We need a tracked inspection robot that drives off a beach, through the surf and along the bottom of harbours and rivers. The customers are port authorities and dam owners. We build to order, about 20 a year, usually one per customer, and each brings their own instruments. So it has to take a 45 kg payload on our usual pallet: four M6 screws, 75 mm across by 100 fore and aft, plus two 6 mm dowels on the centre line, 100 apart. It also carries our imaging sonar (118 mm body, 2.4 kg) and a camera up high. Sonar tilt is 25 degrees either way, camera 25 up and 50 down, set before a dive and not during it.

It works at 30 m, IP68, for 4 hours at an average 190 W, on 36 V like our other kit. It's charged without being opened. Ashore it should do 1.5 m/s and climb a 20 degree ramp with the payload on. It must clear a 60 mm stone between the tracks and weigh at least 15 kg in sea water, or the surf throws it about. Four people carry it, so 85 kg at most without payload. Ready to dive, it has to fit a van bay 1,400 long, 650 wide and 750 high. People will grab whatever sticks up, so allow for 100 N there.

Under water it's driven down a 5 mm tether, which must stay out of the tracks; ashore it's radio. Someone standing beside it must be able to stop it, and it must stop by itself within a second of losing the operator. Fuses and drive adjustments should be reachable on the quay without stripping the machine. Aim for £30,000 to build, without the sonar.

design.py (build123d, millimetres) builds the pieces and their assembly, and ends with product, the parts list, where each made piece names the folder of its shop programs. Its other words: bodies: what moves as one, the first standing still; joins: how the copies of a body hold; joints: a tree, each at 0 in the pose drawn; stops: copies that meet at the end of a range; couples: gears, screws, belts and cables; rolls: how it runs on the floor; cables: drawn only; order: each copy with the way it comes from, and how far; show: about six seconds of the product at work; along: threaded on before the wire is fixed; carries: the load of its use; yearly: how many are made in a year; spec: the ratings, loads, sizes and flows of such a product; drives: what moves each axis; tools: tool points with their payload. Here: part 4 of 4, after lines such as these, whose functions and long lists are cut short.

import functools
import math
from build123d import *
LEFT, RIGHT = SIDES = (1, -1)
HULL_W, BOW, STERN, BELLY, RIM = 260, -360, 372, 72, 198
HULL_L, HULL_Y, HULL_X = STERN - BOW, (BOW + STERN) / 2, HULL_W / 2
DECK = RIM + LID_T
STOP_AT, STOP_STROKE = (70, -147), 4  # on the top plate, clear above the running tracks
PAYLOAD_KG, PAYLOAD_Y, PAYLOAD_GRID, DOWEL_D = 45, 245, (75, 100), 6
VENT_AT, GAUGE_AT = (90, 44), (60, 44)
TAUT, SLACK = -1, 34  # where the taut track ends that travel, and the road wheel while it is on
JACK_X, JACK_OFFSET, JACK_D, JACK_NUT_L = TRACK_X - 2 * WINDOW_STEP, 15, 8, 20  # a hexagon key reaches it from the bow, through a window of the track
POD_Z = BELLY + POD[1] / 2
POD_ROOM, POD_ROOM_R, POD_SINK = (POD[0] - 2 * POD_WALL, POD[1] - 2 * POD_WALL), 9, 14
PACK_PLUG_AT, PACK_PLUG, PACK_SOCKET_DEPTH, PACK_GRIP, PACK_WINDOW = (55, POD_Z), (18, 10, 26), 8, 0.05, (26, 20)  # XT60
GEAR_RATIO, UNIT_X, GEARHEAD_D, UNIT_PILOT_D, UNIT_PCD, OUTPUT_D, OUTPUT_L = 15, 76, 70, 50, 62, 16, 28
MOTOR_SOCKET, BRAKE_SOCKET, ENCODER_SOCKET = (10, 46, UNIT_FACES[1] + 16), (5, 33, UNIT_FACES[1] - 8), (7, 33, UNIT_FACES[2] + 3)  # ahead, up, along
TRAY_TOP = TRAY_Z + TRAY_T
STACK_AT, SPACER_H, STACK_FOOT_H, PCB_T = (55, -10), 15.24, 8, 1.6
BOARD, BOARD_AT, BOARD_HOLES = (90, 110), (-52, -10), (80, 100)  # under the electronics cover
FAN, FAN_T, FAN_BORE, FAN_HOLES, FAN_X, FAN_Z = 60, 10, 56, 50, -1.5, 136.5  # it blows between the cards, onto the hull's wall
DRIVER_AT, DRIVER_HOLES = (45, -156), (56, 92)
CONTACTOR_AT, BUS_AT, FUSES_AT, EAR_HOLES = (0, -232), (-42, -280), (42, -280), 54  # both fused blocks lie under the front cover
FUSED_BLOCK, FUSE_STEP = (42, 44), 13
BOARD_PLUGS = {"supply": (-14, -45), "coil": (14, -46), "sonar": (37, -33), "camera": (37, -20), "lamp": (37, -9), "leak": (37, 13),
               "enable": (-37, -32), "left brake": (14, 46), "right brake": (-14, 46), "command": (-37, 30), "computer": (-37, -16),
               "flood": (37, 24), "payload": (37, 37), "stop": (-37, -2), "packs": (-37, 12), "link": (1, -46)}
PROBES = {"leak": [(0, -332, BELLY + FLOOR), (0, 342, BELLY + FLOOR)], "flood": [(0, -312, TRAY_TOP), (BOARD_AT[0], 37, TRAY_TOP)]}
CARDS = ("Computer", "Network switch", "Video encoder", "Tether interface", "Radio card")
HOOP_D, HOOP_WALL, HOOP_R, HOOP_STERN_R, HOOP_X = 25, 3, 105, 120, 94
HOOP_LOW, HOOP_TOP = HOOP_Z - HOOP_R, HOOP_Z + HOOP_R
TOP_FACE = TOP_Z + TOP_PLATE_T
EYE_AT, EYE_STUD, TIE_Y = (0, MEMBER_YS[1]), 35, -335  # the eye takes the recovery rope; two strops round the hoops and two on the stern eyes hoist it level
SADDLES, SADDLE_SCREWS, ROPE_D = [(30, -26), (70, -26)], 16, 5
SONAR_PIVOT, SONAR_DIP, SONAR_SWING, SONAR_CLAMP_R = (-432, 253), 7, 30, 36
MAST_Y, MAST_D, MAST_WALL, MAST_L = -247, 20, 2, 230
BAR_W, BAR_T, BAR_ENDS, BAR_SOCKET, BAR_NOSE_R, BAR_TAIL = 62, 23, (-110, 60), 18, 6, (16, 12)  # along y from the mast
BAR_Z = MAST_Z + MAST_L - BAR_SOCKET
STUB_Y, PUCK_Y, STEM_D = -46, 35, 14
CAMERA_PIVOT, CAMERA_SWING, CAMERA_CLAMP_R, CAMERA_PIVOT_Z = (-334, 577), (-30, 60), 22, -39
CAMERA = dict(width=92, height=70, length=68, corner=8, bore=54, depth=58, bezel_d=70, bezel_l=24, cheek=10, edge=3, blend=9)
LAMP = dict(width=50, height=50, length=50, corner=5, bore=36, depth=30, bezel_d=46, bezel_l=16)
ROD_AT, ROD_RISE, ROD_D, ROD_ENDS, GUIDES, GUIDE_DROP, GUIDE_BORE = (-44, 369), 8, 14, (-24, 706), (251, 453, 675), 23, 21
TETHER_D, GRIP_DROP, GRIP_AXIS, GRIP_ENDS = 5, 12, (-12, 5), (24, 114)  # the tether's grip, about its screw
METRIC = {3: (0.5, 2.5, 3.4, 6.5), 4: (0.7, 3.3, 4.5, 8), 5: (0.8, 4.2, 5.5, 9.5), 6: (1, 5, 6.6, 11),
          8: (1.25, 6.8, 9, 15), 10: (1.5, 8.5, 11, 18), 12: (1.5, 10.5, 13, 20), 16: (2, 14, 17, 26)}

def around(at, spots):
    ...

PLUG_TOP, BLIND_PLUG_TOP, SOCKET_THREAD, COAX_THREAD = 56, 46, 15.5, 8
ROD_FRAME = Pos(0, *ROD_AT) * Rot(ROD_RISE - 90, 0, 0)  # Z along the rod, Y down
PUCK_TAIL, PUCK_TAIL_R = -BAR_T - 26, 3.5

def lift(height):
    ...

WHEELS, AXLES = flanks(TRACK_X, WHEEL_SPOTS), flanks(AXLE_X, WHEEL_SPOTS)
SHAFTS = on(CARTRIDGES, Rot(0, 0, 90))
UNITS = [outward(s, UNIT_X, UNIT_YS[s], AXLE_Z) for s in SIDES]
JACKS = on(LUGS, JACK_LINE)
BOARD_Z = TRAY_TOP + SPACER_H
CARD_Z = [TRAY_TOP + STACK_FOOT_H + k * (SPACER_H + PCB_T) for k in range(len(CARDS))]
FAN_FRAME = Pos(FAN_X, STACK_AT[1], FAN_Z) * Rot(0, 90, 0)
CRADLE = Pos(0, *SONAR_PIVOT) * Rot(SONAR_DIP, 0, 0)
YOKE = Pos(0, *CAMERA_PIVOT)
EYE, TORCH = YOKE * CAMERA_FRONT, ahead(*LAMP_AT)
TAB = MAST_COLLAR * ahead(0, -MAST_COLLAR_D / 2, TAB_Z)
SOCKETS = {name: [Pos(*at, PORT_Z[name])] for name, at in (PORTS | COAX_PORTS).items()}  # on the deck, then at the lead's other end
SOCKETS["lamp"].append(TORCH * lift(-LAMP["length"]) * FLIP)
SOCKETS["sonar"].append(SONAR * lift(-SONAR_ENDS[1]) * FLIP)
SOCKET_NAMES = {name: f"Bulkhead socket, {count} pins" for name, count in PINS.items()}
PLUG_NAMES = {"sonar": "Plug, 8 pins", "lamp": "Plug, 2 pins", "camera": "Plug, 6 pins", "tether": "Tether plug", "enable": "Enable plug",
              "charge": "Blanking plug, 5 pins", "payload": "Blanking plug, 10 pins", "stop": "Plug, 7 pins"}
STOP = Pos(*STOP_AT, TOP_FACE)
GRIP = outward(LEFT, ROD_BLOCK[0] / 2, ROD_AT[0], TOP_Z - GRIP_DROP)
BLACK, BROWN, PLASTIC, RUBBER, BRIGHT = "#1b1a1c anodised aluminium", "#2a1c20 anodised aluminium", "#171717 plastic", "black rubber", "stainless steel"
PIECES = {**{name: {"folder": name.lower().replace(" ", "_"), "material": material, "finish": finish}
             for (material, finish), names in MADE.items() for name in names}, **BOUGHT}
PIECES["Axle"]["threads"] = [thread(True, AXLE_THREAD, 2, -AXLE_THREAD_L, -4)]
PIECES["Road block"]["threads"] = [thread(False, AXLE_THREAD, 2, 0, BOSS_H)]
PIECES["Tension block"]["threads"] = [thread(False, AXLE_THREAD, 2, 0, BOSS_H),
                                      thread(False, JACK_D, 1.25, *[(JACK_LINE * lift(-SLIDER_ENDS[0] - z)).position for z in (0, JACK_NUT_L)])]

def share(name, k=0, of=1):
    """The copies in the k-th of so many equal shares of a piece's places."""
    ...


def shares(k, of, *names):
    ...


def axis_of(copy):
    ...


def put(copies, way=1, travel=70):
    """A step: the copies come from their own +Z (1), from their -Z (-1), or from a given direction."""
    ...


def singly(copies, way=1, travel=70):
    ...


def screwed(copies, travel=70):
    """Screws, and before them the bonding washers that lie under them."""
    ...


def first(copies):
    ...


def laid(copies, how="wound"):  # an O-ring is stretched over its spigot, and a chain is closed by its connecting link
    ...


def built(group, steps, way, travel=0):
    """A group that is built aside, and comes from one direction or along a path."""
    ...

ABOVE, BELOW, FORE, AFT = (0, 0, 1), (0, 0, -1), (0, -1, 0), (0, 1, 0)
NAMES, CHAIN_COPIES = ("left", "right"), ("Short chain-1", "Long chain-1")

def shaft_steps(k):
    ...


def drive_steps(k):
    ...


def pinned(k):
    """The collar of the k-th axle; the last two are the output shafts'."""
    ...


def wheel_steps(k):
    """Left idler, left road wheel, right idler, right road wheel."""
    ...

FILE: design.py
def running_gear_steps(k):
    out = (SIDES[k], 0, 0)

    def own(*names):
        return shares(k, 2, *names)

    return [
        put(own("Side plate"), out), *screwed(own("Side plate screw")),
        *[put(own(name)) for name in ("Road block", "Road block washer", "Road block screw")],
        *built(f"{NAMES[k]} tensioner", [
            first(own("Jack lug")), put(own("Jack screw"), 1, 90), put(own("Jack nut"), 1, 70), put(own("Tension block"), AFT, 60)], out, 40),
        put(own("Lug screw")), put(own("Slide screw")), put(own("Jack lock screw")), put(own("Hub key"), ABOVE),
        *built(f"{NAMES[k]} sprocket", [
            first(own("Drive hub")), put(own("Sprocket"), -1), put(own("Sprocket nut ring"), -1), put(own("Sprocket screw"))], out, 80),
        *pinned(4 + k), *wheel_steps(2 * k), *wheel_steps(2 * k + 1),
        {"group": f"{NAMES[k]} track", "steps": [first(own("Track cross battens")), laid(own("Track ply")), laid(own("Track"), "poured")]},
        # With the idler drawn back, the limp track is lifted over sprocket and idler. The road wheel goes in under its slack,
        # and the jack screw, turned through a window of the track, draws it taut; here all is put at its last place
        laid([f"@{NAMES[k]} track"]),
    ]


def hoop_steps(k):
    return built(f"{NAMES[k]} hoop", [first(share("Hoop", k, 2)), put(share("Cheek plate", k, 2), AFT, 110),
                                            put(share("Strop eye", k, 2), ABOVE), *singly(share("Hoop foot", k, 2), -1, 20)],
                 [[0, -5, 5], [0, 0, 120]])


def optic_steps(name, k):
    return [first([f"{name} housing-1"]), put([f"{name} module-1"]),
            *built(f"{name} front", [
                first([f"{name} bezel-1"]), laid([f"{name} seal-1"]), put([f"{name} window-1"]), put([f"{name} window ring-1"])], FORE, 30),
            *singly(share("Bezel set screw", k, 2), 1, 20)]


DECK_SOCKETS, DECK_PLUGS = [[f"{name}-1" for name in names.values()] for names in (SOCKET_NAMES, PLUG_NAMES)]
(LAMP_SOCKET, LAMP_PLUG), (SONAR_SOCKET, SONAR_PLUG) = [[f"{names[port]}-2" for names in (SOCKET_NAMES, PLUG_NAMES)] for port in ("lamp", "sonar")]
ORDER = [
    first(["Hull-1"]), *shaft_steps(0), *shaft_steps(1), put(share("Heat pad"), 1, 120), *drive_steps(1), *drive_steps(0),
    put(share("Leak probe", 0, 2), 1, 130),
    *built("tray", [
        first(["Tray-1"]), put(shares(0, 1, "Motor controller", "Contactor", "Bus block", "Fuse block") + share("Leak probe", 1, 2)),
        put(["Fan bracket-1"], ABOVE), put(share("Module screw")), put(["Fan-1"]), put(share("Fan screw")),
        put(share("Board spacer", 0, len(CARDS)) + share("Short spacer")), put(["Power board-1"]), put(["Computer-1"]),
        *[step for k, card in enumerate(CARDS[1:], 1) for step in (put(share("Board spacer", k, len(CARDS))), put([f"{card}-1"]))],
        put(share("Board screw"))], ABOVE, 120),
    put(share("Tray screw"), 1, 120), put(["Lid seal-1"]),
    *built("lid", [first(["Deck lid-1"]), put(DECK_SOCKETS + share("Coaxial socket") + ["Vent plug-1", "Depth sensor-1"])], ABOVE, 30),
    *built("front cover", [first(["Front cover-1"]), put(["Desiccant-1"]), put(["Front cover seal-1"], -1)], ABOVE, 30),
    *screwed(share("Cover screw", 0, 2)), *screwed(share("Lid screw")),
    put(DECK_PLUGS + share("Coaxial plug")), put(["Front plate-1"]), *screwed(share("Front plate screw")),
    put(share("Anode")), put(share("Anode screw")),
    *hoop_steps(0), *hoop_steps(1), put(share("Bow foot screw"), 1, 30), *screwed(share("Deck foot screw")),
    put(["Latch-1"]), put(share("Latch screw")), put(["Latch keeper-1"]),
    {"put": ["Sonar cradle-1"], "path": [[0, 150, 60], [250, 0, 0]]},
    *[step for k in (0, 1) for step in (
        put(share("Sonar pivot screw", k, 2), 1, 28), put(share("Sonar pivot nut", k, 2), 1, 20), put(share("Sonar clamp washer", k, 2), 1, 20),
        put(share("Sonar clamp screw", k, 2), 1, 24), put(share("Sonar clamp nut", k, 2), 1, 20))],
    *running_gear_steps(0), *running_gear_steps(1),
    put(["Lamp bracket-1"], (1, 0, 0)), put(share("Lamp bracket screw")),
    *built("lamp", [*optic_steps("Lamp", 1), put([LAMP_SOCKET]), put([LAMP_PLUG])], (1, 0, 0), 70),
    put(share("Lamp screw", 0, 2), 1, 15), put(share("Lamp screw", 1, 2), 1, 15),
    *built("sonar", [first(["Sonar-1"]), put(["Sonar ring-1"]), put(["Sonar ring-2"], -1), put([SONAR_SOCKET]), put([SONAR_PLUG])], ABOVE, 160),
    put(share("Ring screw"), 1, 40),
    *built("top frame", [
        first(["Top plate-1"]), put(["Mast socket-1"]), put(share("Mast screw")), put(share("Mast key screw")), put(["Lifting eye-1"]),
        put(["Eye washer-1"]), put(["Rod socket-1"], -1), put(share("Rod socket screw")), put(share("Rope saddle")), put(share("Saddle screw")),
        put(["Stop button base-1", "Stop button-1"])], ABOVE, 70),
    put(share("Cross member"), BELOW, 40), put(share("Clamp screw")), put(["Eye washer-2"]), put(["Eye nut-1"]),
    put(["Mast collar-1"]), put(["Lanyard tab-1"], 1, 20), put(["Tab screw-1"], 1, 20),
    put(["Beacon-1"]), put(["Beacon lens-1"]), put(["Beacon set screw-1"], 1, 12),
    *built("mast", [
        first(["Top bar-1"]), put(["Mast-1"], -1), put(["Stub antenna-1", "Satellite antenna-1"]), put(["Antenna boot-1"], -1),
        *singly(shares(0, 1, "Bar set screw", "Antenna screw")),
        put(["Camera yoke-1"], -1), put(share("Yoke screw, thread lock"), 1, 100),
        *built("camera", [*optic_steps("Camera", 0), put(["Camera gland-1"])], FORE, 90),
        *[put(share(name, k, 2)) for k in (0, 1) for name in ("Camera spring washer", "Camera screw")]], ABOVE, 90),
    put(["Mast pin-1"]),
    *built("rod", [first(["Stern rod-1"]), *singly(share("Rod guide"), 1, 500)], tuple(axis_of("Stern rod-1")), 70), put(share("Rod set screw"), 1, 20),
    put(["Tether grip-1"], 1, 20), put(["Grip screw-1"], 1, 20),
    # The chains are tensioned and the power board's leads plugged through these two, which close last
    *built("electronics cover", [first(["Electronics cover-1"]), put(["Electronics cover seal-1"], -1)], [[0, 0, 70], [-330, 0, 0]]),
    *screwed(share("Cover screw", 1, 2), 30),
    {"put": ["Hatch seal-1"], "path": [[0, 0, 30], [0, 260, 0]]}, {"put": ["Drive hatch-1"], "path": [[0, 0, 30], [0, 260, 0]]},
    put(share("Hatch screw"), 1, 30),
]

BODIES, JOINTS, COUPLES, STOPS, DRIVES, JOINS = {"frame": []}, [], [], [], [], []
JACK_FEED = METRIC[JACK_D][0] / 360  # mm a degree


def hinge(name, at, parent="frame", **words):
    return {"name": name, "type": "hinge", "on": parent, "moves": name, "at": at.position, "axis": (1, 0, 0), **words}


for k, name in enumerate(NAMES):
    sprocket, track, stator, rotor, sun, output, pinion, chain_wheel, block = shares(
        k, 2, "Sprocket", "Track", "Motor stator", "Motor rotor", "Gearhead input", "Gearhead output", "Pinion", "Chain wheel", "Tension block")
    wheel_parts = ("Wheel hub", "Bush", "Wheel spacer", "Wheel nut ring", "Wheel screw")
    retainers, (jack, jack_lock) = ("Axle collar", "Clevis pin", "Ring cotter"), shares(k, 2, "Jack screw", "Jack lock screw")
    BODIES |= {
        f"{name} sprocket": shares(k, 2, "Output shaft", "Bearing inner ring", "Seal sleeve", "Hub key", "Drive hub", "Sprocket", "Sprocket nut ring",
                                   "Sprocket screw", "Shaft spacer", "Chain wheel key", "Chain wheel", "Chain wheel set screw") + shares(4 + k, 6, *retainers),
        f"{name} pinion": shares(k, 2, "Gearhead output", "Pinion", "Pinion set screw"),
        f"{name} rotor": [rotor, sun],
        f"{name} tension": [block] + share("Axle", 2 * k, 4) + shares(2 * k, 6, *retainers),
        f"{name} jack": shares(k, 2, "Jack screw", "Jack nut"),
        f"{name} idler": share("Idler disc", k, 2) + shares(2 * k, 4, *wheel_parts),
        f"{name} road wheel": share("Road disc", k, 2) + shares(2 * k + 1, 4, *wheel_parts),
    }
    JOINTS += [
        hinge(f"{name} sprocket", SHAFTS[k]), hinge(f"{name} pinion", UNITS[k]), hinge(f"{name} rotor", UNITS[k]),
        hinge(f"{name} jack", JACKS[k], axis=FORE, range=[travel / JACK_FEED for travel in (TAUT, SLACK)], holds_by=[jack, jack_lock]),
        {"name": f"{name} tension", "type": "slide", "on": "frame", "moves": f"{name} tension", "at": AXLES[2 * k].position, "axis": AFT,
         "range": (TAUT, SLACK)},
        hinge(f"{name} idler", WHEELS[2 * k], f"{name} tension"), hinge(f"{name} road wheel", WHEELS[2 * k + 1]),
    ]
    STOPS += [{"joint": f"{name} tension", "at": TAUT, "between": [share("Idler disc", k, 2)[0], track]},
              {"joint": f"{name} tension", "at": SLACK, "between": [share(disc, k, 2)[0] for disc in ("Idler disc", "Road disc")]}]
    COUPLES += [
        {"follows": f"{name} tension", "drive": f"{name} jack", "ratio": JACK_FEED, "between": [block, jack]},
        {"follows": f"{name} pinion", "drive": f"{name} sprocket", "between": [pinion, chain_wheel], "belt": CHAIN_COPIES[k]},
        {"follows": f"{name} rotor", "drive": f"{name} pinion", "ratio": GEAR_RATIO, "between": [sun, output], "unit": True},
        {"follows": f"{name} idler", "drive": f"{name} sprocket", "between": [share("Idler disc", k, 2)[1], sprocket], "belt": track},
        {"follows": f"{name} road wheel", "drive": f"{name} sprocket", "between": [share("Road disc", k, 2)[1], sprocket], "belt": track},
    ]
    DRIVES.append({"joint": f"{name} sprocket", "by": [stator, rotor], "rated": 45, "peak": 100, "speed": 800, "brake": True})
    JOINS += [[f"Hoop-{k + 1}", part, "weld"] for part in shares(k, 2, "Hoop foot", "Cheek plate", "Strop eye")]  # TIG fillets
    JOINS += [[f"Seal sleeve-{k + 1}", f"Output shaft-{k + 1}", "glue"]]  # sealing retaining compound
    JOINS += [[track, insert, "overmould"] for insert in shares(k, 2, "Track ply", "Track cross battens")]
    JOINS += [[f"Battery pad-{k + 1}", f"Battery housing-{k + 1}", "glue"]]
    JOINS += [[f"Battery plug-{k + 1}", f"Battery-{k + 1}", "press"]]
    JOINS += [[seal, f"Seal retainer-{k + 1}", "press"] for seal in shares(k, 2, "Pressure seal", "Excluder seal")]
    JOINS += [[ring, f"Output shaft-{k + 1}", "press"] for ring in share("Bearing inner ring", k, 2)]
JOINS += [[bush, f"Wheel hub-{k + 1}", "press"] for k in range(4) for bush in share("Bush", k, 4)]
JOINS += [[ring, "Sonar-1", "clamp"] for ring in share("Sonar ring")] + [[guide, "Stern rod-1", "glue"] for guide in share("Rod guide")]
JOINS += [[f"{name} {part}-1", f"{name} bezel-1", "glue"] for name in ("Camera", "Lamp") for part in ("window", "window ring")]  # polyurethane
JOINS += [[f"{name} module-1", f"{name} housing-1", "glue"] for name in ("Camera", "Lamp")]  # heat-conducting silicone
JOINS += [["Top bar-1", "Mast-1", "glue"]]  # epoxy
JOINS += [[probe, base, "glue"] for k, base in enumerate(("Hull-1", "Tray-1")) for probe in share("Leak probe", k, 2)]
JOINS += [["Desiccant-1", "Front cover-1", "glue"], ["Antenna boot-1", "Satellite antenna-1", "glue"]]
JOINS += [[pad, "Hull-1", "glue"] for pad in share("Heat pad")]

BODIES["sonar tilt"] = [SONAR_SOCKET, SONAR_PLUG] + shares(
    0, 1, "Sonar cradle", "Sonar ring", "Ring screw", "Sonar", "Sonar clamp washer", "Sonar clamp screw", "Sonar clamp nut")
BODIES["camera tilt"] = share("Bezel set screw", 0, 2) + shares(
    0, 1, "Camera housing", "Camera module", "Camera bezel", "Camera seal", "Camera window", "Camera window ring", "Camera gland",
    "Camera spring washer", "Camera screw")
SONAR_RANGE = (-SONAR_SWING - SONAR_DIP, SONAR_SWING - SONAR_DIP)
JOINTS += [hinge("sonar tilt", CRADLE, range=SONAR_RANGE, holds_by=["Sonar cradle-1", "Cheek plate-1"]),
           hinge("camera tilt", YOKE, range=CAMERA_SWING, holds_by=["Camera housing-1", "Camera yoke-1"])]
STOPS += [{"joint": "sonar tilt", "at": end, "between": ["Sonar clamp screw-1", "Cheek plate-1"]} for end in SONAR_RANGE]
STOPS += [{"joint": "camera tilt", "at": end, "between": ["Camera screw-2", "Camera yoke-1"]} for end in CAMERA_SWING]
BODIES["stop button"] = ["Stop button-1"]
JOINTS += [{"name": "stop button", "type": "slide", "on": "frame", "moves": "stop button", "at": STOP.position, "axis": BELOW,
            "range": (0, STOP_STROKE), "holds_by": ["Stop button-1", "Stop button base-1"]}]
STOPS += [{"joint": "stop button", "at": STOP_STROKE, "between": ["Stop button-1", "Stop button base-1"]}]


def cable(d, finish, *corners_, bend=4, starts_on="frame"):
    """A cable along straight legs with round corners, whose radius is `bend` diameters where the legs have room."""
    points = [Vector(p) for p in corners_]
    ways = [(b - a).normalized() for a, b in zip(points, points[1:])]
    legs = [(b - a).length for a, b in zip(points, points[1:])]
    wanted = [0, *[bend * d * math.tan(math.radians(a.get_angle(b)) / 2) for a, b in zip(ways, ways[1:])], 0]
    fits = [min(1, leg / (a + b + 1e-6)) for leg, a, b in zip(legs, wanted, wanted[1:])]
    through = [[starts_on, points[0], ways[0]]]
    for k in range(1, len(points)):
        back = wanted[k] * min(fits[k - 1:k + 1])
        for spot, way in ((points[k] - ways[k - 1] * back, ways[k - 1]), *[(points[k] + way * back, way) for way in ways[k:k + 1]]):
            if (spot - through[-1][1]).length > 0.5:
                through.append(["frame", spot, way])
    return {"d": d, "finish": finish, "through": through}


def hop(d, finish, start, end, height, *past):
    """A lead that leaves one terminal upright, crosses at that height, and meets the other upright."""
    return cable(d, finish, start, *[(*spot[:2], height) for spot in (start, *past, end)], end, bend=3.5)


def card_plug(card, x):
    return Vector(STACK_AT[0] + x, STACK_AT[1] - 48, CARD_Z[card] + PCB_T + 4.5)


def to_card(d, start, height, card, x, *past):
    """A lead from an upright terminal to the edge plug of a card."""
    plug = card_plug(card, x)
    return cable(d, GREY, start, *[(*spot[:2], height) for spot in (start, *past)], (plug.X, plug.Y - 42, height), plug + (0, -20, 0), plug, bend=3.5)


def board_plug(name):
    return (*around(BOARD_AT, [BOARD_PLUGS[name]])[0], BOARD_Z + PCB_T)


def under_port(name, x=0):
    return tuple((SOCKETS[name][0] * Pos(x, 0, -10)).position)


def plug_tail(name, end, rise):
    """Out of the plug on the deck (0), or of the one at the lead's other end (1)."""
    return [(SOCKETS[name][end] * lift(PLUG_TOP + z)).position for z in (0, rise)]


def into_port(name, rise):
    return plug_tail(name, 0, rise)[::-1]


def controller_plug(side, row, x):
    return side * DRIVER_AT[0] + x, DRIVER_AT[1] + 30 * row, TRAY_TOP + 34


def bus(pole, y):
    return BUS_AT[0] + 11 * pole, BUS_AT[1] + y, TRAY_TOP + 30


def stud(side):
    return CONTACTOR_AT[0] + 10 * side, CONTACTOR_AT[1], TRAY_TOP + 52


def fuse(way, y=5):
    return FUSES_AT[0] + FUSE_STEP * way, FUSES_AT[1] + y, TRAY_TOP + 24


def pack_plug(side, y, z):
    return side * (HULL_X - POD_SINK - 13), PACK_PLUG_AT[0] + y, PACK_PLUG_AT[1] + z


def unit_lead(k, d, socket, end, height, *past):
    """From a socket (across, up, along the unit's axis) forward, over the hull's contents, and down to its end."""
    start = (UNITS[k] * Pos(-SIDES[k] * socket[0], *socket[1:])).position
    return cable(d, RUBBER, start, start + (0, -2.5 * d - 4, 0), *[(*spot, height)[:3] for spot in past], (*end[:2], height), end, bend=3.5)


def probe_top(name, k):
    return (*PROBES[name][k][:2], PROBES[name][k][2] + 5)


RED, GREY = "red plastic", "grey plastic"
COIL, FAN_TAIL = Vector(CONTACTOR_AT[0], CONTACTOR_AT[1] + 20, TRAY_TOP + 20), (FAN_FRAME * Pos(FAN / 4, -FAN / 2, FAN_T / 2)).position
TETHER_GRIPPED = [(GRIP * Pos(x, *GRIP_AXIS)).position for x in (GRIP_ENDS[0] - 44, GRIP_ENDS[1] + 20)]
TETHER_RINGS = [(ROD_FRAME * Pos(0, GUIDE_DROP, z)).position for z in (GUIDES[0] - 60, GUIDES[-1] + 30)]
# 36 V, 2 x 30 A, on 4 mm2 from the two fused packs to the bus block; the charge connector feeds it through a 10 A fuse and a diode, so its pins are dead.
# 36 V drive rail, 50 A: bus block > 16 mm2 > contactor > 16 mm2 > fuse block > 30 A and 4 mm2 each > motor controllers, which draw 25 A at most.
# Precharge, 1.9 A at most: stop button > power board's switch and 22 ohm > 3 A way of the fuse block > both controllers. The contactor closes only when
# they stand at nine tenths of the supply; the same wire shows whether it has opened again.
# The motors take 23 A, and 50 A for the seconds of a peak; their Hall sensors, thermistors and encoders take 5 V from their controller.
# 36 V, 3 A: bus block > power board's 5 A fuse > enable plug (the main switch) > computer stack, which makes 5 V for itself and its fan, and these branches:
# sonar (1 A fuse, switched), payload (1 A fuse), lamp (12 V 0.5 A, dimmed), camera (12 V 0.5 A) and watchdog (5 V). The beacon has a cell of its own.
# Stop circuit: the stop button and the watchdog's transistors lie in series with the contactor's coil and both brakes.
# The button, or 0.2 s without the computer's heartbeat, drops the contactor and lets the brakes close.
# A wet leak probe, on the floor at bow or stern, only warns, so that the robot can drive out. A wet flood probe, at either end of the tray,
# shorts the packs' run line, and their protection boards cut before the water reaches a terminal, with the enable plug in or out. Only the bus feeds
# that line, so they stay off until the charger is plugged in with the probes dry.
# The computer commands the controllers by CAN and reads the depth sensor. Sonar, tether and payload are Ethernet; the antennas' leads are coaxial.
CABLES = [
    *[cable(4.5, finish, pack_plug(s, -9, 2.5 * pole), pack_plug(s, -205, 2.5 * pole), pack_plug(s, -255, 27 + 2.5 * pole),
            pack_plug(s, -296, 27 + 2.5 * pole), (*bus(pole, 14 + 3 * s)[:2], POD_Z + 27 + 2.5 * pole), bus(pole, 14 + 3 * s))
      for s in SIDES for pole, finish in ((1, RED), (-1, RUBBER))],
    hop(3, GREY, board_plug("packs"), pack_plug(LEFT, 0, 5), 146, (-31, 33), (-15, 37), (60, 41)),
    hop(3, GREY, board_plug("packs"), pack_plug(RIGHT, 0, 5), 146),
    hop(7, RED, bus(1, -14), stud(-1), 168), hop(7, RED, stud(1), fuse(1, 16), 168),
    hop(4, RED, fuse(0), controller_plug(LEFT, -1, 18), 141), hop(4, RED, fuse(-1), controller_plug(RIGHT, -1, 18), 141, (26, -212)),
    hop(4, RUBBER, bus(-1, 2), controller_plug(LEFT, -1, 8), 146, (-22, -216)), hop(4, RUBBER, bus(-1, -6), controller_plug(RIGHT, -1, 8), 141, (-64, -262)),
    hop(4, RUBBER, bus(1, 2), board_plug("supply"), 137, (-20, -261), (-57, -142)),
    hop(3, RED, fuse(1), board_plug("link"), 130, (32, -231), (19, -201)),
    cable(3, GREY, COIL, (0, -110, COIL.Z), (-30, -68, 136), (*board_plug("coil")[:2], 136), board_plug("coil")),
    # Each motor's tail lies on the far side of the hull, and so does its controller; the leads keep clear of the chains and the brackets' screws
    unit_lead(0, 8, MOTOR_SOCKET, controller_plug(RIGHT, 1, 0), 192, (0, 144), (0, -70)),
    unit_lead(1, 8, MOTOR_SOCKET, controller_plug(LEFT, 1, 0), 192, (48, 44)),
    unit_lead(0, 4, ENCODER_SOCKET, controller_plug(RIGHT, 1, -19), 188, (-66, 166), (-58, 128), (-8, 76), (-8, -62)),
    unit_lead(1, 4, ENCODER_SOCKET, controller_plug(LEFT, 1, 19), 141, (106, 50), (106, -46)),
    unit_lead(0, 3, BRAKE_SOCKET, board_plug("left brake"), 177, (-47, 100), (-37, 55)),
    unit_lead(1, 3, BRAKE_SOCKET, board_plug("right brake"), 156, (70, 41.5), (-4, 41.5)),
    to_card(3, controller_plug(LEFT, -1, -18), 138, 0, 7), to_card(3, controller_plug(RIGHT, -1, -18), 146, 0, -20),
    to_card(3, board_plug("computer"), 134, 0, -10, (33, -80)), to_card(3, board_plug("command"), 130, 0, -16, (-32, -40), (19, -82)),
    cable(2, GREY, FAN_TAIL, FAN_TAIL - (0, 30, 0), card_plug(0, -23) - (0, 12, 0), card_plug(0, -23)),
    hop(3, GREY, probe_top("leak", 0), board_plug("leak"), 138, (-32, -191), (-36, -47)), hop(3, GREY, probe_top("leak", 1), board_plug("leak"), 184, (0, 40)),
    hop(3, GREY, probe_top("flood", 0), board_plug("flood"), 142, (-27, -195), (-32, -39)),
    cable(3, GREY, Vector(probe_top("flood", 1)) + (12, 0, -2.5), (-5, 30, TRAY_TOP + 2.5), (-5, 30, 140), (*board_plug("flood")[:2], 140),
          board_plug("flood"), bend=3.5),
    hop(4, RED, under_port("stop"), board_plug("stop"), 176, (62, 62), (8, 66)),
    hop(4, RED, under_port("enable"), board_plug("enable"), 182, (-40, -30)), hop(4, GREY, under_port("payload"), board_plug("payload"), 179, (10, 16)),
    to_card(3, under_port("payload", 2), 179, 1, 22, (87, -16)),
    hop(4, RUBBER, under_port("charge"), bus(-1, -16), 184, (45, -138)),
    hop(3, GREY, under_port("sonar", 2), board_plug("sonar"), 155), hop(3, GREY, under_port("camera", 2), board_plug("camera"), 176, (-20, -59)),
    hop(3, GREY, under_port("lamp", 2), board_plug("lamp"), 177, (-4, -34)),
    to_card(4, under_port("sonar", -2), 189, 1, -13), to_card(3, under_port("camera", -2), 187, 2, -22), to_card(4, under_port("tether"), 192, 3, -2),
    to_card(3, under_port("satellite"), 192, 4, -18), to_card(3, under_port("radio"), 196, 4, -22),
    to_card(3, (*GAUGE_AT, RIM), 188, 0, -6, (54, -57)),
    # Both poles of the lamp, from its socket to the module
    *[cable(1.5, finish, *[(TORCH * Pos(x, 0, z)).position for z in (10 - LAMP["length"], -LAMP["depth"])]) for finish, x in ((RED, 2), (RUBBER, -2))],
    # Outside: sonar, lamp, camera, both antennas and stop button
    cable(7, RUBBER, *plug_tail("sonar", 1, 55), (-45, -200, 352), (-40, -120, 345), (15, -120, 330), *into_port("sonar", 55), bend=5, starts_on="sonar tilt"),
    cable(6, RUBBER, *plug_tail("lamp", 1, 70), (130, -275, 360), (128, -340, 382), (122, -385, 352), (118, -300, 342), *into_port("lamp", 60), bend=5),
    cable(5, RUBBER, (EYE * lift(-CAMERA["depth"])).position, (0, -266, CAMERA_PIVOT[1]), (-24, -272, 520), (-36, -268, 446),
          (-110, -262, 436), (-178, -256, 462), (-140, -262, 385), (-120, -240, 332), *into_port("camera", 52), starts_on="camera tilt"),
    cable(5, RUBBER, (0, MAST_Y + PUCK_Y, BAR_Z + BAR_T + PUCK_TAIL), (0, MAST_Y + PUCK_Y, 575), (-30, -245, 515), (-40, -250, 450), (-120, -250, 462),
          (-180, -246, 452), (-132, -250, 380), (-122, -215, 335), *into_port("satellite", 50)),
    cable(4, RUBBER, (0, MAST_Y + STUB_Y, BAR_Z), (0, MAST_Y + STUB_Y, 612), (-30, -285, 585), (-34, -262, 452), (-100, -255, 428), (-172, -250, 440),
          (-128, -256, 372), (-112, -225, 345), *into_port("radio", 66)),
    cable(5, RUBBER, (STOP * Pos(0, 0, -10)).position, (*STOP_AT, 325), *into_port("stop", 61)),
    # The tether runs under the top plate, through its grip and through the rod's guides
    cable(TETHER_D, "yellow plastic", *plug_tail("tether", 0, 22), (62, -275, 312), (60, -262, 352), (45, -130, 346), *TETHER_GRIPPED, *TETHER_RINGS,
          (-24, 668, 420), (-50, 500, 335), (-60, 440, 250), (0, 520, 40), (60, 640, 2.5), (140, 720, 2.5), bend=5),
    # Lanyard of the mast's pin, recovery rope, a rope grommet on the near hoop, and the tie that holds the lamp's lead to it
    cable(2.5, "green plastic", (TAB * Pos(-20, 0, 1)).position, (-50, -292, 462), (-52, -300, 412), (20, -320, 398),
          (62, -275, 415), (45, MAST_Y, 452), bend=12),
    cable(ROPE_D, "#3f8f94 plastic", (EYE_AT[0] + 26, EYE_AT[1] + 7, TOP_FACE + 62), (32, -64, 452),
          *[(SADDLES[0][0], SADDLES[0][1] + y, TOP_FACE + 2.7) for y in (-26, 30)], (40, 70, 350), (70, 250, 262), (64, 385, 226),
          (40, 430, 120), (-30, 520, 2.5), (-60, 640, 2.5), bend=5),
    cable(5, "#d8d4c8 plastic", (HOOP_X, 10, 403), (HOOP_X + 34, 40, 403), (HOOP_X + 44, 56, 366), (HOOP_X + 14, 40, 346), (HOOP_X - 22, 12, 366),
          (HOOP_X - 22, 2, 403), (HOOP_X - 3, 8, 403), bend=5),
    cable(3, "#d8d4c8 plastic", *[(HOOP_X + x, TIE_Y, HOOP_TOP + z) for x, z in ((30, -20), (14, 14.5), (-14.5, 14.5), (-14.5, -14.5), (26, -24))]),
]

product = {
    "name": "Tracked amphibious inspection robot",
    "yearly": 20,
    "pieces": PIECES,
    "bodies": BODIES,
    "joins": JOINS,
    "joints": JOINTS,
    "stops": STOPS,
    "couples": COUPLES,
    "drives": DRIVES,
    "rolls": {"along": FORE, "wheels": [[f"{name} sprocket", f"Sprocket-{k + 1}"] for k, name in enumerate(NAMES)]},
    "tools": [{"on": "Drive hatch-1", "at": (0, PAYLOAD_Y, DECK), "payload_kg": PAYLOAD_KG}],
    "carries": [{"on": ["Drive hatch-1"], "newtons": 10 * PAYLOAD_KG}],
    "cables": CABLES,
    "order": ORDER,
    "show": [{"move": {"roll": 600}, "seconds": 2}, {"move": {"sonar tilt": 20, "camera tilt": 45}, "seconds": 1},
             {"light": True, "seconds": 0.5}, {"move": {"sonar tilt": -25, "camera tilt": -20}, "seconds": 1},
             {"move": {"roll": 0, "sonar tilt": 0, "camera tilt": 0}, "seconds": 2}],
    "spec": {"grams": 65000, "volts": 36, "watts": 190, "run_hours": 4, "ip": 68, "depth_m": 30, "use": "vehicle, outdoor, wet"},
}
